## Background
We supply restaurants with serving equipment, which our fitters install and look after. Our customers want a human-sized waitress robot that carries dishes from the kitchen to the table and draws guests by its looks: a dressed figure with a lit face, holding one tray in front of it. We expect to sell 200 a year.

## Goals
- Carry 7.5 kg on the tray at 0.7 m/s.
- A flat tray floor of at least 380 x 190 mm, with the rim 900 to 1,200 mm above the ground.
- Work 10 hours on a charge from a 24 V supply, at a mean draw of 28 W.
- Follow our magnetic floor strip, 30 mm wide and 1.5 mm thick, and read our 125 kHz table cards. It must start across a strip.
- Keep its grip with a wheel over a 3 mm hollow in the tiles, and cross thresholds ramped at 1:12.
- Stop short of a person standing ahead.
- An emergency stop that works whatever the electronics do, and halts the loaded robot within 0.6 m.

## Constraints
- At most 720 mm wide and 820 mm long; 1,400 to 1,750 mm tall; at most 45 kg empty.
- Stand on a 10 degree tilt in any direction, loaded or empty, as IEC 60335-1 asks.
- Bear a sideways push of 20% of its weight, 1.5 m up, without falling.
- Indoor use on level floors. Spilled drinks and mop water must not reach the electronics.
- Battery, electronics and drives can be changed on site with hand tools, without taking the figure apart.
- The maker is a small metal and plastics workshop. It cannot laminate fibreglass, and it makes its own tools.

**Design reasoning**

## What the tray does to the balance
The tray must hang in front of the figure. I put its middle 270 mm ahead of the body's axis, so 75 N of food makes 20 N m. The worst cases fore and aft are therefore a forward tilt with a full tray, a backward tilt without one, and hard braking. The remedy is low weight set well back. The base plate is 4.76 mm steel and weighs 8.0 kg; in aluminium it would weigh only 2.7 kg. The 2.4 kg battery lies 196 mm behind the middle and gives back 4.6 N m.

## Wheels under a round skirt

| Layout | From the loaded centre of mass, 44 mm ahead of the middle, square to the side tipping line | Reach of the tray's corner when turning on the spot |
|---|---|---|
| Two driven wheels 80 mm behind the middle, one castor in front, in a 720 mm skirt | about 155 mm | about 535 mm |
| Two driven wheels in the middle, four castors, in a 654 mm skirt | 145 mm | about 465 mm |

The first stands a little better sideways, but it swings the tray further out among the guests. I take the second, which turns about its own axis, and pay for it in stability. The castors stand as far out as they can swivel inside the hem. The front pair sits 244 mm ahead and only 200 mm apart, to catch the tray's load.

Six wheels on a rigid plate would leave a driven wheel hanging over a 3 mm hollow. So each drive trails on its own steel arm, pivoted 135 mm ahead of the axle, with its own spring:
- The spring is compressed from 75 to 37 mm at 0.965 N/mm and pushes with 36.7 N.
- At the wheel that is 36.7 x 207/135 = 56 N. With the drive's own weight the tyre carries 84 N.
- The rate at the wheel is 2.3 N/mm, so a 3 mm hollow still leaves 77 N.
- Travel is 13 mm down and 10 mm up. The foot of a 1:12 ramp needs 8.5 mm.

## Thrust, speed and stopping
A 25 W motor at 3,000 rpm through a 20:1 gearhead gives 1.47 N m, or 23 N at a 127 mm wheel. The driver's limit of 3.2 A doubles it.

| Case, loaded, 45 kg | Needed | Given by both drives |
|---|---|---|
| Level, rolling at 3% and 0.3 m/s2 | 27 N | 46 N rated |
| 1:12 ramp | 50 N | 91 N peak, briefly |
| Front castors (about 170 N) against a 1.5 mm strip, from rest | 62 N | 91 N peak |
| 0.7 m/s | 105 rpm | 150 rpm |

The gearhead's shaft should not take the wheel's knocks. A 12 mm axle runs in two 6001 bearings in its own housing, and a jaw coupling passes only torque. At full bump the wheel carries 107 N, which puts 107 x 48/18 = 285 N on the outer bearing. Its static rating is about 2.4 kN.

The stop button's two contacts cut the feed and the return of two relays in series, with no software between. A further relay then lays each motor on a 2.2 ohm resistor. Together they brake with 67 N for each m/s. Without any drag, the loaded robot stops in 45 x 0.7/67 = 0.47 m.

## A frame that carries, shells that only cover
The shells could carry the tray, but ABS creeps under a standing load. Steel does it instead. A column of four 19.05 mm square tubes rises to a waist plate, a 25.4 mm spine stands on that, and a shoulder bar on each side holds that arm's bent tube. If all 75 N stands over one arm, the tube sees 75 x 270 = 20 N m. Its section modulus is 466 mm3, so the stress is 43 MPa.

Each arm's square stub is clamped by two M6 screws to the back wall of the shoulder bar. That 3 mm wall bends locally. Alone, I estimate, it may start to yield at 86 N on the tray, and I want at least 1.5 x 75 = 113 N. So a 3.42 mm steel plate is welded over it, under the screws' heads. Even if the two merely lie on each other, they share the bending as the cubes of their thicknesses, 27 to 40. The plate then sees 40/67 x (3/3.42)² = 46% of the bare wall's stress, the wall 40%, so yielding starts at about 86/0.46 = 187 N. It is still the weakest place in the path: the arm's tube yields only at about 75 x 235/43 = 410 N.

The torso hangs from the frame and floats 4 mm above the floor of a socket in the belt, so errors of frame and skirt do not add up in the shells.

## Skins from a workshop without laminating
Injection moulds for an 850 mm skirt are beyond a shop that makes its own tools. Vacuum forming suits 200 a year. It asks for open shapes, so skirt, torso, arms and head are each split in halves, and torso and arms get 2 degrees of draft at the parting. The tools are raised, which keeps the inner faces to size, and those are the faces that ribs and lugs are bonded to.

| Pieces | Material | Process |
|---|---|---|
| Skirt, torso, arms, head, ear pods, hatch and its flange, tray | ABS, 2.4 to 2.8 mm; tray 4.8 mm | vacuum forming, routing, drilling |
| Visor | tinted acrylic | vacuum forming |
| Belt, neck | ABS tube | turning |
| Ribs, arm formers | ABS plate, 10 mm | routing |
| Lugs, sonar wedges; chest rib | ABS; PETG, which stays flat at that length | printing |
| Base plate, frame, swing arms, clevises | steel S235 | laser, sawing, bending, welding |
| Brackets, battery stops, head yoke, button plate | steel DC01, 1.9 mm | laser, some bent |
| Deck | aluminium 5052-H32 | laser |
| Housings, retainers, pillars, posts | aluminium 6061-T6 | turning |
| Axles; spacers; pivot pins; bushes | C45; 11SMnPb30; hardened shaft; phosphor bronze | turning |
| Springs | stainless 304 | coiling |
| Boards | FR4 | etching, soldering |

Gearmotors, wheels, castors, couplings, bearings, battery, sensors, switches and touch panel are bought.

## Drinks above, mop water below
What runs down the torso lands in a gutter in the belt. The gutter's inner wall stands 11 mm above its outer lip, and four 5 mm drains lead outside the skirt. The hatch presses on a foam gasket, and the waist plug is sealed. The main and driver boards must still be varnished, which the model doesn't call for yet. The skirt is open underneath, so the robot must not be hosed.

## Leads that survive the suspension
The strip sensor hangs 204 mm ahead of the axle, with the card reader behind it. Motor leads are tied to an upright and to the motor, and only the bow between them flexes. One trunk climbs the column to a 12-pole plug at the waist, so the upper body unplugs there. Leads to the torso's back have service loops.

## Building it and getting back in
1. Fit castors, drives and sensors to the upturned base plate.
2. Turn it over; add column, battery and the wired deck.
3. Lower the skirt over the column and screw it from below.
4. Add upper frame, arms, torso, neck, head, tray and hatch.

The deck is 240 mm wide and the hatch's clear opening 262 mm, so electronics and battery come out behind. Each drive drops out through the base plate with the skirt left on.

## Against the brief

| Target | Verdict |
|---|---|
| 7.5 kg on the tray | To be tested: the arm tubes have ample margin, and I estimate that the shoulder bar with its plate starts to yield at 187 N, against the 113 N wanted |
| 0.7 m/s | Met; 1.0 m/s at 150 rpm |
| Tray floor, rim height | Met; 429 x 219 mm, 1,061 mm |
| 10 h at 24 V and 28 W | 288 Wh/28 W = 10.3 h from a new pack, without the brakes named below; missed once ageing has taken 3% of its capacity, so the battery must grow; the mean draw is to be tested |
| Strip and cards | Sensor and reader fitted; reading to be tested. Starting across a strip needs a friction of 0.37, so on a wet floor it must meet the strip rolling |
| 3 mm hollow | Met; 77 N on the tyre, which needs a friction of 0.30 at rated thrust |
| 1:12 thresholds | Met up to 10 mm high, taken square on, on peak thrust; a higher one with a narrow top can use up the suspension's 10 mm of upward travel and is to be tested |
| Stop for a person | To be tested. Four sonars look forward from 545 mm up; they miss low objects, and there is no bumper |
| Emergency stop in 0.6 m | Met by calculation on the level; 0.47 m. Missed on a 1:12 ramp, where the loaded robot rolls on down at up to 37/67 = 0.55 m/s, since this brake does not hold at rest |
| Size | Met as modelled; 654 x 732 x 1,560 mm. The push asks for more width than the brief allows |
| 45 kg | Met; the budget was 33 kg, and the pieces add up to about 37.5 kg |
| 10 degree tilt | To be tested; I estimate 10.3 forward when loaded and 10.5 backward when empty, which is thin. Sideways, where the tipping line is nearest, isn't shown; before release every direction must be worked out with the castors swivelled inward and the sprung wheels pushing up |
| Push of 20% at 1.5 m | Missed |
| Spills and mop water | To be tested, once the boards are varnished, the touch panel has a gasket and the loudspeakers' grille a watertight cloth; the model has none of these |
| Service on site | Met for battery, drives and the electronics on the deck; missed for the face board and the buttons on the back, which need the head opened, and for the speakers at the waist, which need the upper body taken off. Not shown for the sonar heads: their nuts lie inside the skirt's front, about 350 to 450 mm from the hatch, so they need a fixing that opens from outside |

The push needs a tipping line 0.2 x 1,500 = 300 mm from the middle. A 50 mm castor with 18 mm of trail sweeps 43 mm, so even in a 720 mm body its contact can swivel in to about 295 mm. So the narrow skirt cannot stay: I estimate that about 60 N m puts the robot over, and the push makes 0.2 x 37.5 x 9.81 x 1.5 = 110 N m. Fixed feet at the rim of a 720 mm body, 345 mm out, fall short too. To clear a 10 mm threshold they let the robot lean about 3 degrees, which moves its centre of mass, by my estimate 500 mm up, 26 mm outward. The driven wheel on that side still bears 84 N of the robot's 368 N, 115 mm inside the feet, and costs another 84 x 115/368 = 26 mm. That leaves 293 mm.

Two more limits remain. There is no holding brake yet, so it must be parked on the level. The sonars look only ahead, so it drives only forward, round a loop.

None of this is in the model that follows yet, and all of it must be settled before release:
1. Ask the buyer whether the body may be 800 mm wide, with two fixed feet at each side, 390 mm out and 10 mm off the floor. By the same sum they leave 390 - 22 - 37 = 331 mm, a tenth more than the push needs, which a push test must confirm.
2. Give each drive a spring-applied brake with a hand release, which closes when the stop relays open; together they must hold 45 x 9.81/12 = 37 N. For their current 10 hours leave only 288/10 - 28 = 0.8 W, so the battery must grow; what its weight does to the backward tilt, the brakes' room, since the motors' ends stand only 8 mm apart, and their delay, so that the rear castors stay down, have to be worked out.
3. Add sonars low in front that see a crawling child beyond the stopping distance, and a bumper strip that opens the stop circuit.
4. Put the back's buttons on a plate that unscrews from outside, which needs a wider flat on the back and a seal against drinks, and the speakers within reach of the hatch, where they must still be heard.
5. Ask the buyer whether the head may be opened for the face board, and whether the strip may be bevelled where the robot halts on wet floors.

design.py (build123d, millimetres) builds the pieces and their assembly, and ends with product, the parts list, where each made piece names the folder of its shop programs. Its other words: bodies: what moves as one, the first standing still; joins: how the copies of a body hold; joints: a tree, each at 0 in the pose drawn; stops: copies that meet at the end of a range; rolls: how it runs on the floor; springs: their two ends; cables: drawn only; order: each copy with the way it comes from, and how far; show: about six seconds of the product at work; along: threaded on before the wire is fixed; carries: the load of its use; yearly: how many are made in a year; spec: the ratings, loads, sizes and flows of such a product; drives: what moves each axis; tools: tool points with their payload. Part 1 of 4:

FILE: design.py
"""Waitress robot: a strip-guided, two-wheel restaurant robot with a fixed tray and an LED face.

Painted shells stand on a welded steel frame, two wheel drives on sprung trailing arms and four castors.
"""
import functools
import math
from itertools import accumulate

from build123d import *


LOW = (Align.CENTER, Align.CENTER, Align.MIN)
SIDES = (1, -1)  # the robot's left (+x) comes first
CLEAR = {3: 3.4, 4: 4.5, 5: 5.5, 6: 6.6}  # ISO 273 clearance holes
CLINCH = {4: (5.4, 7.9), 5: (6.4, 8.7)}  # self-clinching nuts: shank, body
STANDOFF_D, STANDOFF_L = 4.2, 10
INSERT_L = {3: 4, 4: 6, 5: 10}
WASHER = {3: (7, 3.2, 0.5), 4: (9, 4.3, 0.8)}  # nylon: outside, bore, thickness
THICK, PLATE, STRIP, SHEET = 6.35, 4.76, 3.42, 1.9  # steel stock
COUNTERSINK = 2.24  # an ISO 10642 head, in diameters
LEAD_IN = 0.5
DOWEL, DOWEL_SEAT, DOWEL_HOLE = (6, 12), 5.98, 6.2  # ISO 2338: pressed in a reamed seat, loose in the piece that it places

# ---------------------------------------------------------------- sizes of the skin
SEAM = 0.09  # each half shell stops this short of its parting plane
BOND = 0.1  # adhesive on a shell's inside, which is the face that its tool keeps to size
SHELL_GAP = 1.2  # between shells that different parts of the frame carry
DRAFT = 2  # degrees, at the parting of the formed halves
RIB_T = 10  # a rib lies behind each seam and backs both halves

# Skirt: a bell of two arcs over a set-in hem band, as (radius, height)
SKIRT_WALL = 2.7
HEM = (312, 22)
HEM_STEP, HEM_BLEND = ((320, 58), (325, 63)), 12
SKIRT_WIDEST, SKIRT_LEAN = (327, 82), 6.5
SKIRT_KNEE, SKIRT_SHOULDER = (237, 540), (92, 880)
SKIRT_TOP = 872
SONAR_Z, SONAR_ANGLES, SONAR_D = 545, (-48, -16, 16, 48), 18
WEDGE_D, WEDGE_T = 24, 4.4  # a wedge on each side of the wall holds a sonar head level
GRILLE_D, GRILLE_Z, GRILLE_PITCH, GRILLE_COUNT = 3, 770, (26, 28), (5, 4)
HATCH, HATCH_FOOT, HATCH_R, HATCH_GAP = (284, 262), 101, 20, 1
HATCH_Z = (HATCH_FOOT, HATCH_FOOT + HATCH[1])
HATCH_SCREW_ANGLES, HATCH_SCREW_IN = (161, 180, 199), 19
HATCH_LIP, HATCH_LAP, GASKET, GASKET_SQUEEZE = 11, 14, (8, 3), 1  # a flange is bonded behind the opening, and its lip carries a foam gasket
FLANGE_INSET, FLANGE_WALL = SKIRT_WALL + BOND, 2.8
HATCH_INSET = FLANGE_INSET - GASKET[1] + GASKET_SQUEEZE - SKIRT_WALL
SERVICE_Z, SERVICE_ANGLE, SWITCH_D, SOCKET_D, FREEWHEEL_D = 400, 9, 20, 16, 16  # main switch, charge socket and freewheel switch
PANEL_PLAY = 0.5
RIB_Z, RIB_WIDTH, RIB_EYE, RIB_EYE_Z = (130, 850), 18, 10, 470  # the sonar leads pass through the eye
BELT_D, BELT_Z, BELT_BORE = 214, (860, 897), 184
BELT_SOCKET, BELT_FLOOR, WAIST_FLOAT = 208, 880, 4  # the torso hangs on the shoulder bar and floats in the belt
DAM_D, DAM_TOP, DRAIN_D, DRAIN_ANGLES = 190, 908, 5, (110, 140, 220, 250)  # the socket is a gutter: its inner wall overtops its lip, and it drains outside the skirt

# Torso: height, half width, depth in front, depth behind, fullness, bust
TORSO_WALL, WAIST_R = 2.6, 103
TORSO_ROWS = [
    *((z, WAIST_R, WAIST_R, WAIST_R, 2, 0) for z in (820, 870, 918)), (965, 123, 104, 103, 2.2, 0), (1022, 147, 107, 109, 2.5, 2),
    (1080, 162, 114, 113, 2.7, 11), (1125, 172, 113, 115, 2.7, 15), (1165, 184, 102, 112, 2.4, 7), (1196, 187, 86, 100, 2.1, 1),
    (1217, 180, 73, 83, 2, 0), (1232, 146, 64, 71, 2, 0), (1246, 92, 57, 60, 2, 0), (1257, 62, 52, 53, 2, 0), (1268, 48, 48, 48, 2, 0),
    *((z, 47, 47, 47, 2, 0) for z in (1280, 1320, 1370))]
TORSO_Z = (BELT_FLOOR + WAIST_FLOAT, 1286)
TORSO_RIB_WIDTH, SIDE_RIB, SHOULDER_RIB = 10, (0.136, 0.43), (0.63, 0.82)  # from and to, in parts of the seam
BUST_X, BUST_SPREAD = 68, 52
SHOULDER_X, SHOULDER_Z = 172, 1174
BACK_Y = 104.5  # the flat that carries the controls
PANEL_Z, PANEL_CUT, PANEL_CUT_R, PANEL_HOLES = 1110, (121, 75), 4, (131, 70)
BUTTON_Z, STOP_D, START_X, START_D = 1034, 22, 49, 19
STOP_HOLE, STOP_KEYWAY, STOP_KEY = 22.3, (3.2, 24.1), (3, 12.6)  # IEC 60947-5-1, with its keyway; the button's key
BUTTON_PLATE, BUTTON_POST_X, SPINE_LUG = (66, 36), 25, (21, 20)  # two posts take a blow on the stop button to the spine
BACK_POST_X, CHEST_RIB_X = 46, 82
NECK_D, NECK_Z, NECK_BORES, NECK_LIP = 104, (1268, 1331), (94.6, 88, 76), 5
NECK_SCREW_Z = 1281

# Arm, seen from the side: a point of the front line, a point of the back line, depth of the outer and the inner half, fullness
ARM_WALL = 2.4
ARM_ROWS = [
    (-7, 1226, 7, 1226, 9, 34, 2), (-16, 1224, 16, 1224, 21, 36, 2.1), (-28, 1217, 28, 1217, 36, 38, 2.2), (-40, 1203, 40, 1203, 49, 39, 2.3),
    (-48, 1172, 48, 1172, 57, 36, 2.3), (-47, 1105, 47, 1105, 57, 15, 2.3), (-44, 1025, 46, 1020, 54, 25, 2.2), (-43, 968, 45, 950, 48, 38, 2.2),
    (-44, 947, 44, 882, 42, 47, 2.2), (-47, 941, 28, 835, 40, 50, 2.2), (-52, 939, -12, 817, 40, 50, 2.2), (-58, 940, -62, 837, 39, 47, 2.2),
    (-67, 944, -112, 875, 38, 43, 2.2), (-117, 973, -159, 917, 34, 37, 2.2), (-178, 1008, -210, 964, 26, 29, 2.2), (-205, 1027, -228, 977, 26, 31, 2.5),
    (-232, 1034, -246, 984, 30, 38, 3), (-275, 1034, -277, 988, 34, 42, 3.2), (-315, 1034, -315, 997, 32, 40, 3.2), (-342, 1033, -342, 1007, 24, 30, 2.8),
    (-352, 1030, -352, 1013, 15, 19, 2.4), (-356, 1027, -356, 1017, 8, 10, 2.2)]
ARM_TOE = 5  # the forearms turn in by this angle
ARMPIT_Z = 1105
CUFF_ROW, CUFF_HIGH, CUFF_HALF = 10, 3, 7  # the bead round the elbow
ARM_RIB_WIDTH, ARM_FRONT_RIB, ARM_BACK_RIB = 5, (0.08, 0.94), (0.08, 0.81)
ARM_TUBE, ARM_TUBE_WALL, ARM_BEND_R = 19.05, 2.4, 40
ARM_PLATE_X = SHOULDER_X + ARM_WALL + 2 * BOND
ARM_X = ARM_PLATE_X + THICK + ARM_TUBE / 2
ARM_TOP, ELBOW_Z, WRIST_Z, FOREARM_RISE, ARM_END = 1197, 845, 1006, 36, -285  # the support's centre line
ARM_PLATE, ARM_PLATE_R, STUB_WINDOW = (64, 50), 16, 38
STUB, STUB_R, STUB_X, STUB_SCREW_X, STUB_SCREW_HOLE = 15.875, 1, 106, (117, 157), 6.2  # each arm's square stub is clamped to the shoulder bar's back wall
FORMER_AT, FORMER_W = {"elbow": 95, "wrist": 235}, 32  # along the forearm's tube; they tie the shell to it
BAR_END, BAR_WALL, BAR_R = 168, 3, 3.5
SHOULDER_PLATE = (60, 20)  # backs the bar's wall under the heads of the stub's screws
MOUNT_X, MOUNT_Y, MOUNT_D, MOUNT_H, MOUNT_STUD, MOUNT_HOLE = -17, (-238, -322), 15, 20, 10, 18  # the tray's rubber mounts and their sunk screws
HAND_PLATE, HAND_PLATE_X = (35, 102), -9.5

# Head: round about the ears' axis, with a flattened face between a brow and a chin lip
HEAD_WALL, HEAD_Z, HEAD_R, HEAD_HALF, HEAD_FULL = 2.5, 1442, 118, 137, 2.45
HEAD_OPEN = 113  # the halves end here, under the ear pods
FACE_RELIEF = [(-90, 0), (-72, 0), (-56, 4), (-43, 11), (-35, 4), (-18, -4), (0, -7), (16, -4), (27, 2), (35, 10), (48, 5), (66, 1), (90, 0)]  # degrees above level, mm
FACE_HALF = 100
WINDOW, WINDOW_Z, WINDOW_R = (194, 126), 1437, 38
VISOR_WALL, VISOR_LAP, VISOR_BACK = 2, 6, 48
VISOR_SEAL, SEAL_SQUEEZE, SEAL_BUTT = (6, 2), 0.8, 0.5
HEAD_RIB_WIDTH, HEAD_RIB = 9, (0.15, 0.85)
POD_WALL, POD_RIM, POD_D, POD_X, POD_EDGE, POD_RISE, POD_BLEND = 2.4, 101, 98, 165, 12, 11, 3
EAR_POST_Y, EAR_POST_FLATS, EAR_STUD = 29, 7.938, 10

TRAY, TRAY_Y, TRAY_WALL = (480, 270, 21), -270, 4.8
TRAY_RIM, TRAY_R, TRAY_EDGE, TRAY_SLOPE, TRAY_DRAFT, TRAY_SKIRT = 16, 12, 6, 25, 3, 1
TRAY_Z = WRIST_Z + ARM_TUBE / 2 + PLATE + MOUNT_H

# Scarf; its folds are given along the chest, as half width, depth and height over the chest
SCARF_ROOT, SCARF_LEAN, SCARF_KNOT, SCARF_SPREAD = (0, -51, 1263), 30, 12, 78
SCARF_BAND = (1281, 10, 2.5, 15)  # height, width, thickness, tilt
SCARF_TAIL, SCARF_KITE = [(9, 17, 0.8, 6), (121, 74, 3, 6)], (74, 52)
SCARF_LOOP = [(4, 4, 3, 9), (18, 10, 5, 9), (36, 16, 6, 7), (50, 14, 4.5, 6), (57, 7, 2, 6)]

# ---------------------------------------------------------------- sizes of what the skin hides
# Shell fixings
LUG_T, LUG_ANGLE, LUG_EDGE, PANEL_LUG = 6, 6, 8, (9, 82, 6)
CHEST_RIB_T, CHEST_RIB_GAP = 14, 78
HEAD_LUG_T, HEAD_LUG_SPAN, HEAD_LUG_R, HEAD_LUG_ANGLE = 12, 22, 68, 69
BRACKET_W, BRACKET_LEG, BRACKET_FOOT, BRACKET_R, BRACKET_ANGLES = 28, 50, 262, 287, (48, 110, 144, 216, 250, 312)
BRACKET_FLOAT, GUIDE_R, GUIDE_FORK, GUIDE_ANGLES = 2, 268, 6.5, BRACKET_ANGLES[::2]  # three pins in forks centre the skirt, and slots let its radius vary

# Base plate and castors
BASE_D, BASE_T, BASE_Z = 600, PLATE, 70
BASE_TOP = BASE_Z + BASE_T
BAY, WELL, WELL_X, BAY_R = (524, 100), (58, 144), 233, 5  # each drive drops out whole through the bay
BASE_WINDOWS = ((140, 44, 0, -250), (60, 40, 52, -165), (60, 40, -52, -165))  # length, width, x, y; a lighter front offsets the tray's overhang
CASTOR_ROWS = ((202, 168), (100, -244))  # as far out as they can swivel inside the hem; the front pair stands further forward, under the loaded tray
CASTOR_PLATE, CASTOR_HOLES, CASTOR_WHEEL, CASTOR_TRAIL = (50, 2.5), 38, (50, 18), 18
GROMMET_HOLE, GROMMET_BORE, BASE_GROMMET_Y = 22, 16, -171

# Drive, along x from the middle of the robot
TRACK, WHEEL_D, TYRE_W, TYRE_EDGE, RIM_D = 460, 127, 32, 4, 107
AXLE_Z = WHEEL_D / 2
GEAR_FACE, GEAR_SQUARE, GEAR_L, GEAR_OFFSET, GEAR_PCD, GEAR_PILOT = 126, 80, 50, 15, 94, 34  # an 80 mm frame gearhead; its motor lies above the axle
MOTOR_D, MOTOR_L, ENCODER_D, ENCODER_L, LEAD_BOX, LEAD_BOX_X = 70, 60, 50, 12, (14, 28, 7.5), 59
MOTOR_TOP = AXLE_Z + GEAR_OFFSET + MOTOR_D / 2
SHAFT_D, SHAFT_L = 10, 30
COUPLING_D, COUPLING_X, COUPLING_HUB, SPIDER_D, SPIDER_BORE, JAW_ANGLE = 25, (143, 173), 10, 16, 13, 60
BEARING, SEAT_PLAY, JOURNAL_PRESS = (12, 28, 8), 0.01, 0.005  # 6001-2RS C3: the turning ring is tight on a k5 journal, the still one slides in an H7 seat
BEARING_X, SPACER_D, SPACER_BORE, SPACER_L, SPACER_DISC = 178, 16, 12.2, 10, (27.2, 2)
OUTER_BEARING_X = BEARING_X + BEARING[2] + SPACER_L
CLIP_X, CLIP_GROOVE, CLIP_T = OUTER_BEARING_X + BEARING[2], (29.4, 1.3), 1.2  # DIN 472 28
HOUSING_X, HOUSING_END, HOUSING_D, HOUSING_BORE, HOUSING_NECK = GEAR_FACE + THICK, 207.5, 38, 30, 24
FLANGE_D, FLANGE_T, FLANGE_PCD, FLANGE_SPIGOT, PILOT_PLAY = 63, 6.5, 50, 3, 0.2
AXLE_X, COLLAR_L = (160, 245), 4
HUB_X, HUB_D, HUB_WEB, HUB_DISH = CLIP_X + SPACER_L, 26, 6, 97
KEYS = {"inner": (3, 10, 166.5, SHAFT_D, 1.8), "outer": (4, 14, 234, BEARING[0], 2.5)}  # DIN 6885: width, length, middle, shaft, depth of the seat
KEY_PLAY, HUB_BORE, HUB_PLAY, END_WASHER, LOCK_WASHER = 0.3, BEARING[0], 0.03, (20, 1.5), (9, 1.8)

# Suspension: each drive trails on an arm and a spring of its own and follows the floor alone; driving presses its wheel down and braking eases it
# Between the castors, the foot and the crest of a 1:12 ramp take 8.5 mm of travel; the foot of a 1:8 ramp takes 12.8
TRAVEL, SWING_X, PIVOT_Y, PIVOT_Z = (13, 10), GEAR_FACE + THICK / 2, -135, 45
DROOP, BUMP = (math.degrees(math.asin(travel / -PIVOT_Y)) for travel in TRAVEL)
SWING_HALF, SWING_TOP, SWING_NECK, SWING_NOSE, SWING_TAIL = 43, 121, (28, 62), (27, 15), (22, 30, 13)
PIVOT_D, PIVOT_L, PIVOT_TUBE, PIVOT_PLAY, PIVOT_HOLE = 9.525, 100, 19.05, 0.25, 6.1
BUSH_D, BUSH_BORE, BUSH_L, BUSH_FLANGE, BUSH_PLAY = 14, PIVOT_D + 0.03, 16, (19, 3), 0.04
CLEVIS_W, CLEVIS_LOW, CLEVIS_HOLES = 56, 33, (64, 32)
SPRING_Y, SPRING_D, SPRING_WIRE, SPRING_COILS, SPRING_FREE = 72, 22, 1.6, 7, 75
RETAINER_D, RETAINER_FLANGE, RETAINER_NOSE, RETAINER_BORE, TONGUE = 25, 3, 18, (11, 10), (8.6, 9)
SPRING_Z = SWING_TAIL[1] + RETAINER_FLANGE
SPRING_L = BASE_Z - SPRING_Z
BUFFER_D, BUFFER_H, BUFFER_STUD = 15, 10, 10

# Frame
UPRIGHT, UPRIGHTS, WAIST_Z, TUBE_WALL, TUBE_R = 19.05, (140, 176), 745, 1.5, 2
FOOT, FOOT_Y, FOOT_HOLES = (224, 48), 91, (200, 24)
WAIST_PLATE, WAIST_PLATE_R, WAIST_WINDOW = (176, 212), 18, (70, 30, -80)
WAIST_BORE, WAIST_GROMMET = 56, (67, 54)
WAIST_TOP, WAIST_SOCKET_Y, WAIST_SOCKET_D, WAIST_PLUG_H = WAIST_Z + PLATE, 68, 20, 42
SPINE, SPINE_FOOT, SPINE_HOLES, SPINE_TOP = 25.4, 100, 72, 1377
SPINE_Z = WAIST_TOP + PLATE
CABLE_D, TRUNK_D, TIE_W, TIE_T, TIE_Z = 4, 7, 4.8, 1.2, (940, 1230, 1305)
LOW_TIE_Z, HIGH_TIE_Z, MOTOR_TIE_X = (195, 250), (380, 510, 640), 46
LEAD_CLIP, LEAD_CLIP_EYE, LEAD_CLIP_ANGLE, LEAD_CLIP_Z = (19, 2), 8.5, 135, 440
NECK_PLATE, NECK_HOLES = (66, 32), 50
YOKE_X, YOKE_W, YOKE_TOP, YOKE_FRONT, YOKE_FACE, YOKE_WINDOW = 90, 72, 76, -58, (140, 46), (60, 36)
YOKE_LEG_WINDOW = (36, 80)
YOKE_Z = SPINE_TOP + THICK - HEAD_Z
ROD_D, PILLAR_D = 9.525, 12.7

# Battery and deck: both lie behind the column, against the tray's overhang, and come out through the hatch
BATTERY, BATTERY_Y = (180, 100, 75), 196
BATTERY_PLUGS = {name: (x, BATTERY_Y + BATTERY[1] / 2 + 4, BASE_TOP + 54) for name, x in (("plus", 24), ("minus", 10), ("charge", -22))}
STOP_W, STOP_LEG, STOP_HOLES, STOP_HOLE_Y, STOP_SET = 60, 26, 36, 16, 1.5
STRAP_X, STRAP_W, STRAP_T, STRAP_SLOT = 52, 25, 1.5, (32, 6)
PILLAR_L, DECK_T = 140, 2.28
DECK_Z = BASE_TOP + PILLAR_L
DECK_TOP = DECK_Z + DECK_T
DECK_WING, DECK_TONGUE, DECK_R, DECK_TAB = (240, 104, 262), (114, 30), 8, 36
DECK_GROMMET = (0, DECK_WING[2])
PILLARS = [(s * 110, y) for y in (128, 250) for s in SIDES]

# Cased modules: length, width, height, and their sockets
EAR_T, EAR_L, SOCKET_H, SENSOR_DROP = 4, 14, 4, 30
CASES = {"Strip sensor": (120, 24, 15), "Card reader": (80, 56, 15), "Sonar unit": (70, 40, 18), "Voice module": (60, 45, 16), "Radio module": (40, 28, 12), "Fuse holder": (50, 24, 22),
         "Speaker": (90, 40, 46)}
LID_SOCKETS = {"Sonar unit": [(-24, 10), (-8, 10), (8, 10), (24, 10), (4, -10)], "Voice module": [(-13, -10), (10, -10)], "Radio module": [(8, 0)], "Fuse holder": [(-14, 0), (14, 0)],
               "Speaker": [(30, 6)]}
MODULES = {"Strip sensor": Pos(0, -204, BASE_Z - SENSOR_DROP) * Rot(0, 180, 0), "Card reader": Pos(0, -122, BASE_Z - SENSOR_DROP) * Rot(180, 0, 0),
           "Sonar unit": Pos(-51, 236, DECK_TOP), "Voice module": Pos(51, 236, DECK_TOP),
           "Radio module": Pos(-103, 186, DECK_TOP) * Rot(0, 0, 90), "Fuse holder": Pos(103, 186, DECK_TOP) * Rot(0, 0, 90), "Speaker": Pos(0, WAIST_WINDOW[2] + 2, WAIST_TOP)}
DECK_MODULES = ("Sonar unit", "Voice module", "Radio module", "Fuse holder")
CONE_D, CONE_DEEP = 38, 5

# Boards, with the middles of their keyed sockets
BOARD_T, BOARD_R, BOARD_HOLE = 1.6, 3, 3.2
MAIN_BOARD, MAIN_HOLES = (170, 100), [(x, y) for x in (-79, 0, 79) for y in (-44, 44)]
MAIN_SOCKETS = {"right encoder": (-62, -42), "card reader": (-44, -42), "right driver": (-14, -42), "left driver": (14, -42), "strip sensor": (34, -42), "left encoder": (56, -42),
                "radio": (-66, 42), "sonar": (-47, 42), "trunk": (-20, 42), "freewheel": (-62, 24), "charger": (18, 42), "voice": (38, 42), "supply": (62, 41),
                "left power": (50, -24), "right power": (32, -24)}
DRIVER_BOARD, DRIVER_HOLES = (70, 46), [(x, y) for x in (-30, 30) for y in (-18, 18)]
DRIVER_SOCKETS = {"power": (-7, 15), "signal": (11, 16), "motor": (0, -15), "freewheel": (16, -16.5)}
FACE_BOARD, FACE_BOARD_R, FACE_BOARD_Z, FACE_HOLES, FACE_SOCKET = (200, 132), 41, -5, [(x, y) for x in (-63, 63) for y in (-38, 42)], (0, 3)
BOARD_Z = DECK_Z + STANDOFF_L
MAIN_AT, DRIVERS_AT = Pos(0, 158, BOARD_Z), [Pos(s * 27, 68, BOARD_Z) * Rot(0, 0, s * 90) for s in SIDES]
FACE_AT = Pos(0, YOKE_FRONT + SHEET - STANDOFF_L, HEAD_Z + FACE_BOARD_Z) * Rot(90, 0, 0)
EYE_X, EYE, SMILE = 44, ((4, 33), (12, 27), (19.5, 20), (27, 13)), ((3.6, -48), (10.8, -47), (18, -44), (25, -40))
FACE_STRINGS = [[(middle + s * x, y) for x, y in line] for middle, line in ((-EYE_X, EYE), (0, SMILE), (EYE_X, EYE)) for s in (-1, 1)]
EARTH_HOLE = MAIN_HOLES[-1]  # plated: its standoff ties deck, pillars and base plate to the ground plane
PANEL_BEZEL, PANEL_DEPTH = (142, 86, 5), 28


# ---------------------------------------------------------------- helpers

def sin(degrees):
    return math.sin(math.radians(degrees))


def cos(degrees):
    return math.cos(math.radians(degrees))


def tan(degrees):
    return math.tan(math.radians(degrees))


def corners(length, width, x=0, y=0):
    """The four corners of a rectangular pattern about x, y."""
    return [(x + i * length / 2, y + j * width / 2) for i in SIDES for j in SIDES]


def facing(point, way):
    """A place at point whose z points along way."""
    return Plane(point, z_dir=way).location


def slab(x, y, z):
    """A box between the limits x, y and z."""
    return Solid.make_box(abs(x[1] - x[0]), abs(y[1] - y[0]), abs(z[1] - z[0]), Plane((min(x), min(y), min(z))))


def pin(d, place, start, end):
    """A cylinder along a place's z."""
    return Solid.make_cylinder(d / 2, end - start, Plane(place).offset(start))


def through(rows, steps):
    """A smooth run from 0 to 1 through rows that lie steps apart; it never overshoots them."""
    marks = [0, *accumulate(steps)]
    rates = [[(v - u) / h for u, v in zip(a, b)] for a, b, h in zip(rows, rows[1:], steps)]
    slopes = [rates[0], *([2 * p * q / (p + q) if p * q > 0 else 0 for p, q in zip(a, b)] for a, b in zip(rates, rates[1:])), rates[-1]]

    def row(v):
        k = sum(v * marks[-1] > mark for mark in marks[1:-1])
        h = steps[k]
        t = (v * marks[-1] - marks[k]) / h
        return [(1 + 2 * t) * (1 - t) ** 2 * a + t * (1 - t) ** 2 * h * p + t * t * (3 - 2 * t) * b + t * t * (t - 1) * h * q
                for a, b, p, q in zip(rows[k], rows[k + 1], slopes[k], slopes[k + 1])]
    return row


def arch(u, half, depth, n):
    """Across and out, on half a superellipse that leans in by the draft at its feet."""
    c, s = cos(180 * u), sin(180 * u)
    r = (abs(c) ** n + abs(s) ** n) ** (-1 / n)
    return c * r * (half - tan(DRAFT) * depth * s * (1 - s) ** 4), s * r * depth


def sunk(point, wall, relief=lambda p: 0):
    """The surface that lies a wall inside a half shell's surface point(u, v); a relief lifts it."""
    def normal(u, v, e=1e-4):
        return (point(u + e, v) - point(u - e, v)).cross(point(u, v + e) - point(u, v - e)).normalized()
    inward = math.copysign(1, normal(0, 0.5).dot(point(1, 0.5) - point(0, 0.5)))
    return lambda u, v: point(u, v) + normal(u, v) * inward * (wall - relief(point(u, v)))


def sculpt(point, wall, across, along, relief=lambda p: 0, crowd=lambda p: 1):
    """A loft through even sections of a half shell's surface point(u, v), a wall further in. It reaches a little past the parting; its sections crowd at a relief."""
    fine, wires, skin = 200, [], sunk(point, wall, relief)
    out = (point(1, 0.5) - point(0, 0.5)).cross(point(0, 0.6) - point(0, 0.5)).normalized()
    out *= math.copysign(1, out.dot(point(0.5, 0.5) - point(0, 0.5)))
    marks = [[point(u, k / fine) for u in (0, 0.25, 0.5, 0.75, 1)] for k in range(fine + 1)]
    spacing = through([[k / fine] for k in range(fine + 1)], [crowd((a[-1] + b[-1]) / 2) * sum((q - p).length for p, q in zip(a, b)) for a, b in zip(marks, marks[1:])])
    for j in range(along + 1):
        v = spacing(j / along)[0]
        points = [skin(i / across, v) for i in range(-1, across + 2)]
        if j in (0, along):
            axis = (points[-1] - points[0]).cross(out).normalized()
            points = [p - axis * (p - points[0]).dot(axis) for p in points]
        keel = (points[0] + points[-1]) / 2 - out * (30 - wall)
        wires.append(Wire([Edge.make_spline(points, parameters=list(range(across + 3))), Edge.make_line(points[-1], keel), Edge.make_line(keel, points[0])]))
    return Solid.make_loft(wires)


def backing_rib(point, parting, rim, reach, wall, width, arcs):
    """A flat rib of arcs behind the seam where two halves point(side, u, v) meet at u = rim. It lies about the parting plane's x and y."""
    skins = [sunk(functools.partial(point, side), wall + BOND) for side in SIDES]

    def touch(skin, v):
        a = b = parting.to_local_coords(skin(rim, v))
        for k in range(1, 50):
            a, b = b, parting.to_local_coords(skin(abs(rim - k / 100), v))
            if abs(b.Z) > RIB_T / 2:
                return Vector(*tuple(a + (b - a) * (RIB_T / 2 - abs(a.Z)) / (abs(b.Z) - abs(a.Z)))[:2])

    marks = [reach[0] + (reach[1] - reach[0]) * k / (2 * arcs) for k in range(-1, 2 * arcs + 2)]
    middles = [parting.to_local_coords(point(1, 0, v) + point(1, 1, v)) / 2 for v in marks]
    line = [min((touch(skin, v) for skin in skins), key=lambda p: (p - middle).length) for v, middle in zip(marks, middles)]
    turn = math.copysign(width, (line[2] - line[0]).cross(middles[1] - line[1]).Z)
    outer, inner = line[1:-1], [p + Vector(0, 0, 1).cross(b - a).normalized() * turn for a, p, b in zip(line, line[1:], line[2:])]
    with BuildPart() as rib:
        with BuildSketch():
            with BuildLine():
                for edge in (outer, inner):
                    for k in range(0, 2 * arcs, 2):
                        straight = (edge[k + 1] - edge[k]).get_angle(edge[k + 2] - edge[k + 1]) < 0.5
                        Line(edge[k], edge[k + 2]) if straight else ThreePointArc(*edge[k:k + 3])
                Line(outer[0], inner[0])
                Line(outer[-1], inner[-1])
            make_face()
        extrude(amount=RIB_T, dir=(0, 0, 1))
    return rib.part


def lathed(*outline):
    """A round piece along z from its half section, as (diameter, z)."""
    with BuildPart() as piece:
        with BuildSketch(Plane.XZ):
            Polygon(*((d / 2, z) for d, z in outline), align=None)
        revolve(axis=Axis.Z)
    return piece.part


def ring(outer, bore, start, end):
    return lathed((bore, start), (outer, start), (outer, end), (bore, end))


# ---------------------------------------------------------------- skirt

@functools.cache
def skirt_section(inset=0):
    """The skirt's half section in x and y, inset from its outside."""
    with BuildSketch() as section:
        with BuildLine():
            foot = Vector(HEM) * 2 - Vector(HEM_STEP[0])
            Polyline((-40, foot.Y), foot, *HEM_STEP)
            TangentArc(SKIRT_WIDEST, HEM_STEP[1], tangent=(sin(SKIRT_LEAN), -cos(SKIRT_LEAN)))
            lower = TangentArc(SKIRT_WIDEST, SKIRT_KNEE, tangent=(-sin(SKIRT_LEAN), cos(SKIRT_LEAN)))
            upper = TangentArc(SKIRT_KNEE, SKIRT_SHOULDER, tangent=lower % 1)
            tip = upper @ 1 + (upper % 1) * 50
            Polyline(SKIRT_SHOULDER, tip, (-40, tip.Y), (-40, foot.Y))
        make_face()
        if inset < HEM_BLEND:
            fillet([section.vertices().sort_by_distance(corner)[0] for corner in HEM_STEP], HEM_BLEND)
        if inset:
            offset(amount=-inset)
        split(bisect_by=Plane.YZ)
    return section.sketch.face()


def on_skirt(angle, z, inset=0):
    """The place on the bell at an angle from the front and a height; its z points out."""
    arc = skirt_section().edges().filter_by(GeomType.CIRCLE).sort_by_distance(SKIRT_WIDEST if z < SKIRT_KNEE[1] else SKIRT_SHOULDER)
    arc = next(e for e in arc if e.radius > 100)
    lean = math.degrees(math.asin((z - arc.arc_center.Y) / arc.radius))
    return Rot(0, 0, angle) * Pos(0, -arc.arc_center.X - arc.radius * cos(lean), z) * Rot(90 - lean, 0, 0) * Pos(0, 0, -inset)


def skirt_strip(outer, inner, z):
    """The section of the skirt between two insets and two heights."""
    return ((skirt_section(outer) - skirt_section(inner)) & Face.make_rect(800, z[1] - z[0], Plane((0, sum(z) / 2, 0)))).faces()[0]


def swept(section, angle, middle=0):
    """A section of the skirt swept over an angle, about an angle from the front."""
    marks = [k / 12 for k in range(13)]
    edges = [Edge.make_spline([e @ t for t in marks], parameters=marks) if e.geom_type == GeomType.CIRCLE and e.radius > 100 else e for e in section.edges()]
    return Solid.revolve(Rot(0, 0, middle - 90 - angle / 2) * (Plane.XZ * Face(Wire(edges))), angle, Axis.Z)


def skirt_half(side, inset=0):
    return swept(skirt_strip(inset, inset + SKIRT_WALL, (HEM[1], SKIRT_TOP)), 186, 90 + 90 * side) & slab((-400, 400), (side * SEAM, side * 400), (0, 1000))


def hatch_outline(gap=0):
    """The hatch's opening, seen from behind."""
    with BuildSketch(Plane.XZ) as outline:
        with Locations((0, sum(HATCH_Z) / 2)):
            RectangleRounded(HATCH[0] - 2 * gap, HATCH[1] - 2 * gap, HATCH_R - gap)
    return outline.sketch


SONAR_LEAN = math.degrees(math.asin(Plane(on_skirt(0, SONAR_Z)).z_dir.Z))
SONAR_PORTS = [on_skirt(angle, SONAR_Z) * Rot(SONAR_LEAN, 0, 0) for angle in SONAR_ANGLES]
GRILLE_XS, GRILLE_ZS = ([middle + pitch * (k - (count - 1) / 2) for k in range(count)] for middle, pitch, count in zip((0, GRILLE_Z), GRILLE_PITCH, GRILLE_COUNT))
GRILLE = [facing((x, -math.sqrt(on_skirt(90, z).position.X ** 2 - x ** 2), z), (0, -1, 0)) for x in GRILLE_XS for z in GRILLE_ZS]
MAIN_SWITCH, CHARGE_SOCKET = (on_skirt(180 - s * SERVICE_ANGLE, SERVICE_Z) for s in SIDES)
FREEWHEEL_SWITCH = on_skirt(180, SERVICE_Z)
SERVICE_HOLES = [(MAIN_SWITCH, SWITCH_D), (CHARGE_SOCKET, SOCKET_D), (FREEWHEEL_SWITCH, FREEWHEEL_D)]
HATCH_SCREW_Z = (HATCH_Z[0] + HATCH_SCREW_IN, HATCH_Z[1] - HATCH_SCREW_IN)
HATCH_SCREWS = [on_skirt(angle, z, HATCH_INSET) for z in HATCH_SCREW_Z for angle in HATCH_SCREW_ANGLES]
DRAINS = [Rot(0, 0, angle) * facing((0, -BELT_D / 2, BELT_FLOOR + DRAIN_D / 2 + 0.2), (0, -1, 0)) for angle in DRAIN_ANGLES]


def make_skirt_front():
    with BuildPart() as shell:
        add(skirt_half(-1))
        add([pin(SONAR_D + PANEL_PLAY, at, -10, 5) for at in SONAR_PORTS] + [pin(GRILLE_D, at, -10, 5) for at in GRILLE], mode=Mode.SUBTRACT)
    return shell.part


def make_sonar_wedge():
    """Its square face lies on z = 0, its slanted one on the skirt."""
    with BuildPart() as wedge:
        add(ring(WEDGE_D, SONAR_D + PANEL_PLAY, 0, 2 * WEDGE_T))
        split(bisect_by=Plane(Pos(0, 0, WEDGE_T) * Rot(SONAR_LEAN, 0, 0)), keep=Keep.BOTTOM)
    return wedge.part


def make_skirt_back():
    with BuildPart() as shell:
        add(skirt_half(1))
        extrude(hatch_outline(), amount=400, dir=(0, 1, 0), mode=Mode.SUBTRACT)
        add([pin(d + PANEL_PLAY, at, -10, 5) for at, d in SERVICE_HOLES], mode=Mode.SUBTRACT)
    return shell.part


def hatch_layer(inset, thick):
    """A patch of the bell that is larger than the hatch and its flange."""
    return swept(skirt_strip(inset, inset + thick, (HATCH_Z[0] - HATCH_LAP - 2, HATCH_Z[1] + HATCH_LAP + 2)), 80, 180)


def make_hatch():
    with BuildPart() as hatch:
        add(hatch_layer(HATCH_INSET, SKIRT_WALL))
        add([pin(CLEAR[4], at, -10, 5) for at in HATCH_SCREWS], mode=Mode.SUBTRACT)
        extrude(hatch_outline(HATCH_GAP), amount=400, dir=(0, 1, 0), mode=Mode.INTERSECT)
    return hatch.part


def hatch_rim(inset, thick, outer, inner):
    """A band of the bell round the hatch; its edges lie so far inside the opening's."""
    with BuildPart() as rim:
        add(hatch_layer(inset, thick))
        extrude(hatch_outline(outer), amount=400, dir=(0, 1, 0), mode=Mode.INTERSECT)
        extrude(hatch_outline(inner), amount=400, dir=(0, 1, 0), mode=Mode.SUBTRACT)
    return rim.part


def make_hatch_flange():
    return hatch_rim(FLANGE_INSET, FLANGE_WALL, -HATCH_LAP, HATCH_LIP)


def make_hatch_gasket():
    """At its free thickness; the hatch squeezes it by a third and stops on the lugs."""
    return hatch_rim(FLANGE_INSET - GASKET[1], GASKET[1], HATCH_LIP - 1 - GASKET[0], HATCH_LIP - 1)


def hatch_lug(edge_z, screw_z):
    """A pad that is bonded behind the flange; its boss reaches past the lip to the hatch and takes one of its screws."""
    way, behind = math.copysign(1, screw_z - edge_z), FLANGE_INSET + FLANGE_WALL + BOND
    pad, boss = (sorted((edge_z + way * start, screw_z + way * LUG_EDGE)) for start in (-HATCH_LIP, HATCH_LIP + 1))
    with BuildPart() as lug:
        add(swept((skirt_strip(behind, behind + LUG_T, pad) + skirt_strip(HATCH_INSET + SKIRT_WALL + BOND, behind + 1, boss)).face(), LUG_ANGLE))
        add(pin(4 + 1, on_skirt(0, screw_z), -20, 0), mode=Mode.SUBTRACT)
    return lug.part


def make_lower_hatch_lug():
    return hatch_lug(HATCH_Z[0], HATCH_SCREW_Z[0])


def make_upper_hatch_lug():
    return hatch_lug(HATCH_Z[1], HATCH_SCREW_Z[1])


RIB_EYE_R = on_skirt(90, RIB_EYE_Z).position.X - SKIRT_WALL - RIB_WIDTH / 2


def make_seam_rib():
    with BuildPart() as rib:
        extrude(skirt_strip(SKIRT_WALL + BOND, SKIRT_WALL + RIB_WIDTH, RIB_Z), amount=RIB_T, dir=(0, 0, 1))
        with Locations((RIB_EYE_R, RIB_EYE_Z)):
            Hole(RIB_EYE / 2)
    return rib.part


def belt_blank():
    (low, high), c = BELT_Z, LEAD_IN
    mouth, seat = ((2 * on_skirt(90, z).position.X + 3 * BOND, z) for z in (low, SKIRT_TOP + 2 * BOND))
    return lathed(mouth, (BELT_D - 2, low), (BELT_D, low + 1), (BELT_D, high - c), (BELT_D - 2 * c, high), (DAM_D, high), (DAM_D, DAM_TOP - c), (DAM_D - 2 * c, DAM_TOP),
                  (BELT_BORE + 2 * c, DAM_TOP), (BELT_BORE, DAM_TOP - c), (BELT_BORE, seat[1]), seat)


def make_belt():
    """A ring that binds the skirt's halves below and the torso's above. What runs down the torso, outside or inside, lands in its gutter."""
    lip = BELT_Z[1]
    with BuildPart() as belt:
        add(belt_blank())
        add(lathed((DAM_D, lip), (DAM_D, BELT_FLOOR), (BELT_SOCKET, BELT_FLOOR), (BELT_SOCKET, lip - 1), (BELT_SOCKET + 2, lip)), mode=Mode.SUBTRACT)
        add([pin(DRAIN_D, at, -6, 1) for at in DRAINS], mode=Mode.SUBTRACT)
    return belt.part


# ---------------------------------------------------------------- torso and arms

TORSO_RUN = through(TORSO_ROWS, [math.dist(a[:2], b[:2]) ** 0.7 for a, b in zip(TORSO_ROWS, TORSO_ROWS[1:])])
ARM_RUN = through(ARM_ROWS, [(math.dist(a[:2], b[:2]) + math.dist(a[2:4], b[2:4])) ** 0.5 for a, b in zip(ARM_ROWS, ARM_ROWS[1:])])


def torso_point(side, u, v):
    z, half, front, back, n, bust = TORSO_RUN(v)
    x, y = arch(u, half, front if side < 0 else back, n)
    if side < 0:
        y += bust * y / front * sum(math.exp(-((x - at) / BUST_SPREAD) ** 2) for at in (-BUST_X, BUST_X))
    return Vector(x, side * y, z)


@functools.cache
def torso_body(side, inset=0):
    """The front (-1) or back (1) half of the torso as a solid."""
    body = sculpt(functools.partial(torso_point, side), inset, 28, 72)
    return body if side < 0 else body - slab((-200, 200), (BACK_Y - inset, 200), (800, 1400))


def torso_half(side):
    with BuildPart() as shell:
        add(torso_body(side) & slab((-SHOULDER_X + SHELL_GAP, SHOULDER_X - SHELL_GAP), (side * SEAM, side * 200), TORSO_Z))
        add(torso_body(side, TORSO_WALL), mode=Mode.SUBTRACT)
    return shell.part


def make_torso_front():
    return torso_half(-1)


def make_side_rib():
    return backing_rib(torso_point, Plane.XZ, 0, SIDE_RIB, TORSO_WALL, TORSO_RIB_WIDTH, 10)


def make_shoulder_rib():
    return backing_rib(torso_point, Plane.XZ, 0, SHOULDER_RIB, TORSO_WALL, TORSO_RIB_WIDTH, 8)


BACK_HOLES = [(0, BUTTON_Z, STOP_HOLE), (START_X, BUTTON_Z, START_D + 0.3), (0, BUTTON_Z + STOP_HOLE / 2, CLEAR[4]),  # the third clears the stop button's key
              *((s * x, z, d) for x, z, d in ((BACK_POST_X, SHOULDER_Z, CLEAR[4]), (BUTTON_POST_X, BUTTON_Z, CLEAR[5])) for s in SIDES),
              *((x, z, CLEAR[3]) for x, z in corners(*PANEL_HOLES, 0, PANEL_Z))]


NECK_SCREW = facing((0, NECK_D / 2, NECK_SCREW_Z), (0, 1, 0))


def make_torso_back():
    with BuildPart() as shell:
        add(torso_half(1))
        with BuildSketch(Plane.XZ.offset(-BACK_Y)):
            with Locations((0, PANEL_Z)):
                RectangleRounded(*PANEL_CUT, PANEL_CUT_R)
            for x, z, d in BACK_HOLES:
                with Locations((x, z)):
                    Circle(d / 2)
        extrude(amount=2 * TORSO_WALL, both=True, mode=Mode.SUBTRACT)
        add(pin(CLEAR[3], NECK_SCREW, -12, 0), mode=Mode.SUBTRACT)
    return shell.part


def make_button_plate():
    """It lies under the stop button's nut, keys the button against its twist, and is screwed to two posts with the wall."""
    wide, over = STOP_KEYWAY
    with BuildPart() as backing:
        add(plate(BUTTON_PLATE, 10, SHEET, [(0, 0, STOP_HOLE), *((s * BUTTON_POST_X, 0, CLEAR[5]) for s in SIDES)]))
        with BuildSketch():
            Rectangle(wide, over - STOP_HOLE / 2, align=LOW[1:])
        extrude(amount=SHEET, mode=Mode.SUBTRACT)
    return backing.part


def make_panel_lug():
    """A strip that is bonded beside the touch panel's opening, so that the panel comes out from outside."""
    return plate(PANEL_LUG[:2], 3, PANEL_LUG[2], [(0, s * PANEL_HOLES[1] / 2, 3 + 1) for s in SIDES])


def make_chest_rib():
    """A bow that is bonded in the chest, with two legs back to the shoulder bar."""
    with BuildPart() as rib:
        with BuildSketch(Plane.XY.offset(SHOULDER_Z)):
            with Locations((0, -SPINE / 2)):
                Rectangle(2 * CHEST_RIB_X + CHEST_RIB_T, 120, align=(Align.CENTER, Align.MAX))
            RectangleRounded(2 * CHEST_RIB_X - CHEST_RIB_T, 2 * CHEST_RIB_GAP, CHEST_RIB_T, mode=Mode.SUBTRACT)
        extrude(amount=CHEST_RIB_T / 2, both=True)
        add(torso_body(-1, TORSO_WALL + BOND), mode=Mode.INTERSECT)
        add([pin(5 + 1, facing((s * CHEST_RIB_X, -SPINE / 2, SHOULDER_Z), (0, -1, 0)), 0, INSERT_L[5] + 3) for s in SIDES], mode=Mode.SUBTRACT)
    return rib.part


def make_neck():
    """A sleeve that binds the torso's halves at the top; a piece of its own."""
    (low, high), (wide, middle, narrow), seat = NECK_Z, NECK_BORES, TORSO_Z[1] + BOND
    with BuildPart() as neck:
        add(lathed((wide + 3, low), (NECK_D - 1, low), (NECK_D, low + LEAD_IN), (NECK_D, high - 1), (NECK_D - 2, high), (narrow, high), (narrow, high - NECK_LIP),
                   (middle, high - NECK_LIP), (middle, seat), (wide, seat), (wide, low + 10)))
        add(pin(3 + 1, NECK_SCREW, -10, 1), mode=Mode.SUBTRACT)
    return neck.part


def arm_point(side, u, v):
    ay, az, by, bz, outer, inner, n = ARM_RUN(v)
    front, back = Vector(0, ay, az), Vector(0, by, bz)
    across, out = arch(u, (front - back).length / 2, outer if side > 0 else inner, n)
    return (front + back) / 2 + (front - back).normalized() * across + Vector(side * out, 0, 0)


def cuff(p, half=CUFF_HALF):
    """From 1 on the line round the elbow to 0 beside it; it runs out in the crook."""
    ay, az, by, bz = ARM_ROWS[CUFF_ROW][:4]
    at = Plane((0, ay, az), x_dir=(0, by - ay, bz - az), z_dir=(1, 0, 0)).to_local_coords(p)
    return math.exp(-(at.Y / half) ** 2) * (1 - math.exp(-(max(at.X, 0) / 40) ** 2))


@functools.cache
def arm_body(side, inset=0):
    """The outer (1) or inner (-1) half of the left arm as a solid, about its parting plane."""
    body = sculpt(functools.partial(arm_point, side), inset, 16, 84, lambda p: CUFF_HIGH * cuff(p), lambda p: 1 + 6 * cuff(p, 3 * CUFF_HALF))
    if inset:
        body &= slab((-100, 100), (ARM_ROWS[-1][0] + 0.8 * inset, 100), (800, ARM_ROWS[0][1] - 0.8 * inset))
    if side > 0:
        return body
    body -= Rot(0, 0, ARM_TOE) * slab((-100, SHOULDER_X - ARM_X + inset), (-100, 100), (ARMPIT_Z, 1300))
    pad = body.faces().filter_by(GeomType.PLANE).sort_by_distance((SHOULDER_X - ARM_X, 0, SHOULDER_Z))[0]
    return body if inset else body.fillet(ARM_WALL + 0.5, pad.edges())


STUB_HOLE = Rot(0, 0, ARM_TOE) * facing((SHOULDER_X - ARM_X, 0, SHOULDER_Z), (-1, 0, 0))
PALM_HOLES = [Pos(MOUNT_X, y, TRAY_Z) for y in MOUNT_Y]


@functools.cache
def arm_half(side):
    with BuildPart() as shell:
        add(arm_body(side) & slab((side * SEAM, side * 100), (-400, 100), (800, 1300)))
        add(arm_body(side, ARM_WALL), mode=Mode.SUBTRACT)
        if side < 0:
            add([pin(STUB_WINDOW, STUB_HOLE, -5, 5)] + [pin(MOUNT_HOLE, at, -MOUNT_H, 0) for at in PALM_HOLES], mode=Mode.SUBTRACT)
    return shell.part


def make_left_arm_outer():
    return arm_half(1)


def make_left_arm_inner():
    return arm_half(-1)


def make_right_arm_outer():
    return mirror(arm_half(1), Plane.YZ)


def make_right_arm_inner():
    return mirror(arm_half(-1), Plane.YZ)


def make_arm_front_rib():
    return backing_rib(arm_point, Plane.YZ, 0, ARM_FRONT_RIB, ARM_WALL, ARM_RIB_WIDTH, 36)


def make_arm_back_rib():
    return backing_rib(arm_point, Plane.YZ, 1, ARM_BACK_RIB, ARM_WALL, ARM_RIB_WIDTH, 30)


def former_plane(which, side=1):
    """A former's underside, square to the forearm's tube."""
    way = Vector(0, -cos(FOREARM_RISE), sin(FOREARM_RISE))
    return Plane(Vector(0, 0, ELBOW_Z) + way * FORMER_AT[which], x_dir=(side, 0, 0), z_dir=way * side).offset(-RIB_T / 2)

def arm_former(which):
    """A bulkhead that forks over the tube and is bonded to it and to both halves of the shell."""
    plane, seat = former_plane(which), ARM_TUBE + 3 * BOND

    def wall(side, y):
        rays = [Axis(plane.from_local_coords((0, y, z)), (side, 0, 0)) for z in (0, RIB_T / 2, RIB_T)]
        return side * (min(max(side * p.X for p, _ in arm_body(side, ARM_WALL).find_intersection_points(ray)) for ray in rays) - BOND), y

    ends = [[wall(side, FORMER_W * k / 4) for k in range(-2, 3)] for side in SIDES]
    with BuildPart() as former:
        with BuildSketch():
            with BuildLine():
                for end in ends:
                    ThreePointArc(*end[:3])
                    ThreePointArc(*end[2:])
                for k in (0, -1):
                    Line(ends[0][k], ends[1][k])
            make_face()
            SlotCenterPoint((0, FORMER_W), (0, 0), seat, mode=Mode.SUBTRACT)
        extrude(amount=RIB_T, dir=(0, 0, 1))
    return former.part


def make_elbow_former():
    return arm_former("elbow")


def make_wrist_former():
    return arm_former("wrist")


@functools.cache
def tray_body(inset=0):
    """All that lies under the tray's top face, or an inset lower."""
    length, width, high = TRAY
    with BuildPart() as body:
        with BuildSketch(Plane.XY.offset(-10)):
            RectangleRounded(length + 1 - 2 * inset, width + 1 - 2 * inset, TRAY_R - inset)
        extrude(amount=high + 10 - inset, taper=TRAY_DRAFT)
        rim = TRAY_RIM - inset * tan(45 - TRAY_SLOPE / 2)
        with BuildSketch(Plane.XY.offset(high - inset)) as well:
            RectangleRounded(length - 2 * rim, width - 2 * rim, TRAY_R + TRAY_RIM - rim)
        extrude(well.sketch, amount=-(high - TRAY_WALL), taper=TRAY_SLOPE, mode=Mode.SUBTRACT)
        floor, top = body.faces().filter_by(Plane.XY).sort_by(Axis.Z)[1:]
        fillet(top.edges(), TRAY_EDGE - inset)
        fillet(body.faces().filter_by(Plane.XY).sort_by(Axis.Z)[1].edges(), 3 + inset)
    return body.part


ARMS = [Pos(s * ARM_X, 0, 0) * Rot(0, 0, -s * ARM_TOE) for s in SIDES]
MOUNTS = [Pos((arm * Pos(s * MOUNT_X, y, TRAY_Z)).position) for s, arm in zip(SIDES, ARMS) for y in MOUNT_Y]
TRAY_HOLES = [(at.position.X, at.position.Y - TRAY_Y) for at in MOUNTS]


def make_tray():
    with BuildPart() as tray:
        add(tray_body())
        split(bisect_by=Plane.XY.offset(-TRAY_SKIRT))
        add(tray_body(TRAY_WALL), mode=Mode.SUBTRACT)
        with Locations([(x, y, TRAY_WALL) for x, y in TRAY_HOLES]):
            CounterSinkHole(CLEAR[4] / 2, COUNTERSINK * 4 / 2, counter_sink_angle=90)
    return tray.part


# ---------------------------------------------------------------- head

FACE_RUN = through([row[1:] for row in FACE_RELIEF], [b[0] - a[0] for a, b in zip(FACE_RELIEF, FACE_RELIEF[1:])])


def head_radius(x):
    return HEAD_R * (1 - abs(x / HEAD_HALF) ** HEAD_FULL) ** (1 / HEAD_FULL)


def head_line(x, inset):
    """The point (radius, x) that lies inset from the head's round outline."""
    slope = math.atan2(head_radius(x + 0.01) - head_radius(x - 0.01), 0.02)
    return head_radius(x) - inset * math.cos(slope), x + inset * math.sin(slope)


def head_point(side, u, v):
    x, angle = (HEAD_OPEN + 12) * math.sin(2 * v - 1) / math.sin(1), 180 * u - 90
    r = head_radius(x) + (side < 0) * FACE_RUN(u)[0] * max(1 - (x / FACE_HALF) ** 2, 0) ** 1.5
    return Vector(x, side * r * cos(angle), r * sin(angle))


@functools.cache
def head_body(side, inset=0):
    """The front (-1) or back (1) half of the head as a solid, about the ears' axis."""
    return sculpt(functools.partial(head_point, side), inset, 48 if side < 0 else 16, 24)


def head_half(side):
    with BuildPart() as shell:
        add(head_body(side) & slab((-HEAD_OPEN, HEAD_OPEN), (side * SEAM, side * 200), (NECK_Z[1] + SHELL_GAP - HEAD_Z, 200)))
        add(head_body(side, HEAD_WALL), mode=Mode.SUBTRACT)
    return shell.part


def make_head_front():
    with BuildPart() as shell:
        add(head_half(-1))
        with BuildSketch(Plane.XZ), Locations((0, WINDOW_Z - HEAD_Z)):
            RectangleRounded(*WINDOW, WINDOW_R)
        extrude(amount=HEAD_R + 20, mode=Mode.SUBTRACT)
    return shell.part


def make_head_back():
    return head_half(1)


def make_crown_rib():
    return backing_rib(head_point, Plane.XZ, 1, HEAD_RIB, HEAD_WALL, HEAD_RIB_WIDTH, 8)


def make_visor_seal():
    """The dark rim round the face: it sticks on the visor and presses on the window's edge. Its ends butt under the brow."""
    width, thick = VISOR_SEAL
    with BuildPart() as seal:
        with BuildSketch(Plane.XZ.offset(VISOR_BACK)), Locations((0, WINDOW_Z - HEAD_Z)):
            for out, mode in ((SEAL_SQUEEZE, Mode.ADD), (SEAL_SQUEEZE - width, Mode.SUBTRACT)):
                RectangleRounded(*(side + 2 * out for side in WINDOW), WINDOW_R + out, mode=mode)
            Rectangle(SEAL_BUTT, WINDOW[1], align=LOW[1:], mode=Mode.SUBTRACT)
        extrude(amount=HEAD_R)
        add(head_body(-1, HEAD_WALL - thick), mode=Mode.INTERSECT)
        add(head_body(-1, HEAD_WALL), mode=Mode.SUBTRACT)
    return seal.part


def make_visor():
    half, high, z = WINDOW[0] / 2 + VISOR_LAP, WINDOW[1] / 2 + VISOR_LAP, WINDOW_Z - HEAD_Z
    with BuildPart() as visor:
        add(head_body(-1, HEAD_WALL + BOND) & slab((-half, half), (-200, -VISOR_BACK), (z - high, z + high)))
        add(head_body(-1, HEAD_WALL + BOND + VISOR_WALL), mode=Mode.SUBTRACT)
    return visor.part


@functools.cache
def pod_body(inset=0):
    """The ear pod as a solid along z: a cheek that lies on the head, and a drum that stands a little high on it."""
    cheek = [head_line(x, inset - POD_WALL - SHELL_GAP) for x in (POD_RIM - 14, POD_RIM - 7, POD_RIM, 108, 115, 121, 126, 130, 133, 135, 136, 136.8)]
    with BuildPart() as pod:
        with BuildSketch(Plane.XZ):
            with BuildLine():
                Spline(cheek)
                Polyline(cheek[-1], (0, cheek[-1][1]), (0, cheek[0][1]), cheek[0])
            make_face()
        revolve(axis=Axis.Z)
        with BuildSketch(Plane.XY.offset(POD_X - inset)), Locations((0, POD_RISE)):
            Circle(POD_D / 2 - 2 - inset)
        extrude(amount=POD_RIM + 10 - POD_X + inset, taper=-3)
        fillet(pod.edges().sort_by(Axis.Z)[-1], POD_EDGE - inset)
        fillet([e for e in pod.edges() if e.geom_type == GeomType.BSPLINE and 115 < e.bounding_box().min.Z < 135 and e.length > 60], POD_BLEND + inset)
    return pod.part


POD_SCREWS = [Pos(s * EAR_POST_Y, POD_RISE, POD_X) for s in SIDES]


def make_ear_pod():
    with BuildPart() as pod:
        add(pod_body())
        split(bisect_by=Plane.XY.offset(POD_RIM))
        add(pod_body(POD_WALL), mode=Mode.SUBTRACT)
        with Locations(POD_SCREWS):
            Hole(CLEAR[3] / 2, depth=2 * POD_WALL)
    return pod.part


def make_head_lug():
    """A sector about z that is bonded in a head half and screwed to the yoke."""
    rim = [head_line(x, HEAD_WALL + BOND) for x in range(YOKE_X - 4, YOKE_X + HEAD_LUG_T + 9, 4)]
    with BuildPart() as lug:
        with BuildSketch(Plane.XZ.rotated((0, 0, -HEAD_LUG_SPAN / 2))):
            with BuildLine():
                Spline(rim)
                Polyline(rim[-1], (HEAD_LUG_R - 8, rim[-1][1]), (HEAD_LUG_R - 8, rim[0][1]), rim[0])
            make_face()
        revolve(axis=Axis.Z, revolution_arc=HEAD_LUG_SPAN)
        add(slab((0, 200), (-50, 50), (YOKE_X, YOKE_X + HEAD_LUG_T)), mode=Mode.INTERSECT)
        add(pin(CLEAR[4], Pos(HEAD_LUG_R, 0, 0), 0, 200), mode=Mode.SUBTRACT)
    return lug.part


def make_scarf_band():
    z, width, thick, tilt = SCARF_BAND
    with BuildPart() as band:
        add(ring(NECK_D + 2 * thick, NECK_D, z - 40, z + 40))
        add(Pos(0, 0, z) * Rot(tilt, 0, 0) * slab((-80, 80), (-80, 80), (-width / 2, width / 2)), mode=Mode.INTERSECT)
    return band.part


def make_scarf_bow():
    """A knot, two loops and a pleated tail."""
    z, _, thick, _ = SCARF_BAND
    (long, half), point = SCARF_KITE, SCARF_TAIL[1][0]
    chest = Pos(SCARF_ROOT) * Rot(90 - SCARF_LEAN, 0, 0)
    pleats = [Wire([Edge.make_spline([(wide * cos(a), -along, lift + sin(a) * thick + wave * cos(720 * cos(a))) for a in range(0, 360, 6)], periodic=True, parameters=list(range(61)))])
              for along, wide, wave, lift in SCARF_TAIL]
    kite = Face(Wire.make_polygon([(0, 4 - point), (half + 9, 9 - long), (half + 9, 9), (-half - 9, 9), (-half - 9, 9 - long)]))
    with BuildPart() as bow:
        add(chest * Pos(0, -3, SCARF_KNOT - 3) * Rot(0, 0, 90) * Solid.make_sphere(SCARF_KNOT))
        add(chest * (Solid.make_loft(pleats, ruled=True) & Solid.extrude(kite, (0, 0, 30))))
        for s in SIDES:
            folds = [Wire.make_ellipse(wide, deep, Plane((0, -along, lift), x_dir=(1, 0, 0), z_dir=(0, -1, 0))) for along, wide, deep, lift in SCARF_LOOP]
            add(chest * Pos(0, -5, 0) * Rot(0, 0, s * SCARF_SPREAD) * Solid.make_loft(folds))
        add(pin(NECK_D + 2 * thick, Pos(0, 0, z), -40, 40), mode=Mode.SUBTRACT)
    return bow.part


# ---------------------------------------------------------------- chassis

def bent(points, t, r):
    """The section of a bent strip: its thickness lies to the left of the points, its inner radii are r."""
    points = [Vector(p) for p in points]
    lefts = [Vector(0, 0, 1).cross((b - a).normalized()) for a, b in zip(points, points[1:])]
    others = [p + (a + b) * (t / (1 + a.dot(b))) for p, a, b in zip(points, lefts[:1] + lefts, lefts + lefts[-1:])]
    with BuildSketch() as section:
        Polygon(*(tuple(p)[:2] for p in points + others[::-1]), align=None)
        for here, there, a, b in zip(points[1:], others[1:], lefts, lefts[1:]):
            inside, outside = (there, here) if a.cross(b).Z > 0 else (here, there)
            fillet(section.vertices().sort_by_distance(inside)[0], r)
            fillet(section.vertices().sort_by_distance(outside)[0], r + t)
    return section.sketch


def plate(size, r, t, holes):
    """A flat plate with round corners and holes (x, y, diameter)."""
    with BuildPart() as piece:
        with BuildSketch():
            RectangleRounded(*size, r)
            for x, y, d in holes:
                with Locations((x, y)):
                    Circle(d / 2, mode=Mode.SUBTRACT)
        extrude(amount=t)
    return piece.part


def square_tube(side, length, wall=TUBE_WALL, r=TUBE_R):
    with BuildPart() as tube:
        with BuildSketch():
            RectangleRounded(side, side, r)
            RectangleRounded(side - 2 * wall, side - 2 * wall, r - wall, mode=Mode.SUBTRACT)
        extrude(amount=length)
    return tube.part


def tap_depth(size):
    return 3 * size


def tapped_rod(d, length, size, lead_in=LEAD_IN):
    """A rod with a blind thread in each end."""
    with BuildPart() as rod:
        Cylinder(d / 2, length, align=LOW)
        chamfer(rod.edges().filter_by(GeomType.CIRCLE), lead_in)
        for end, way in ((0, 1), (length, -1)):
            add(pin(size, facing((0, 0, end), (0, 0, way)), 0, tap_depth(size)), mode=Mode.SUBTRACT)
    return rod.part


def ears(name):
    """Where a module's two screws go."""
    return [MODULES[name] * Pos(s * (CASES[name][0] + EAR_L) / 2, 0, 0) for s in SIDES]
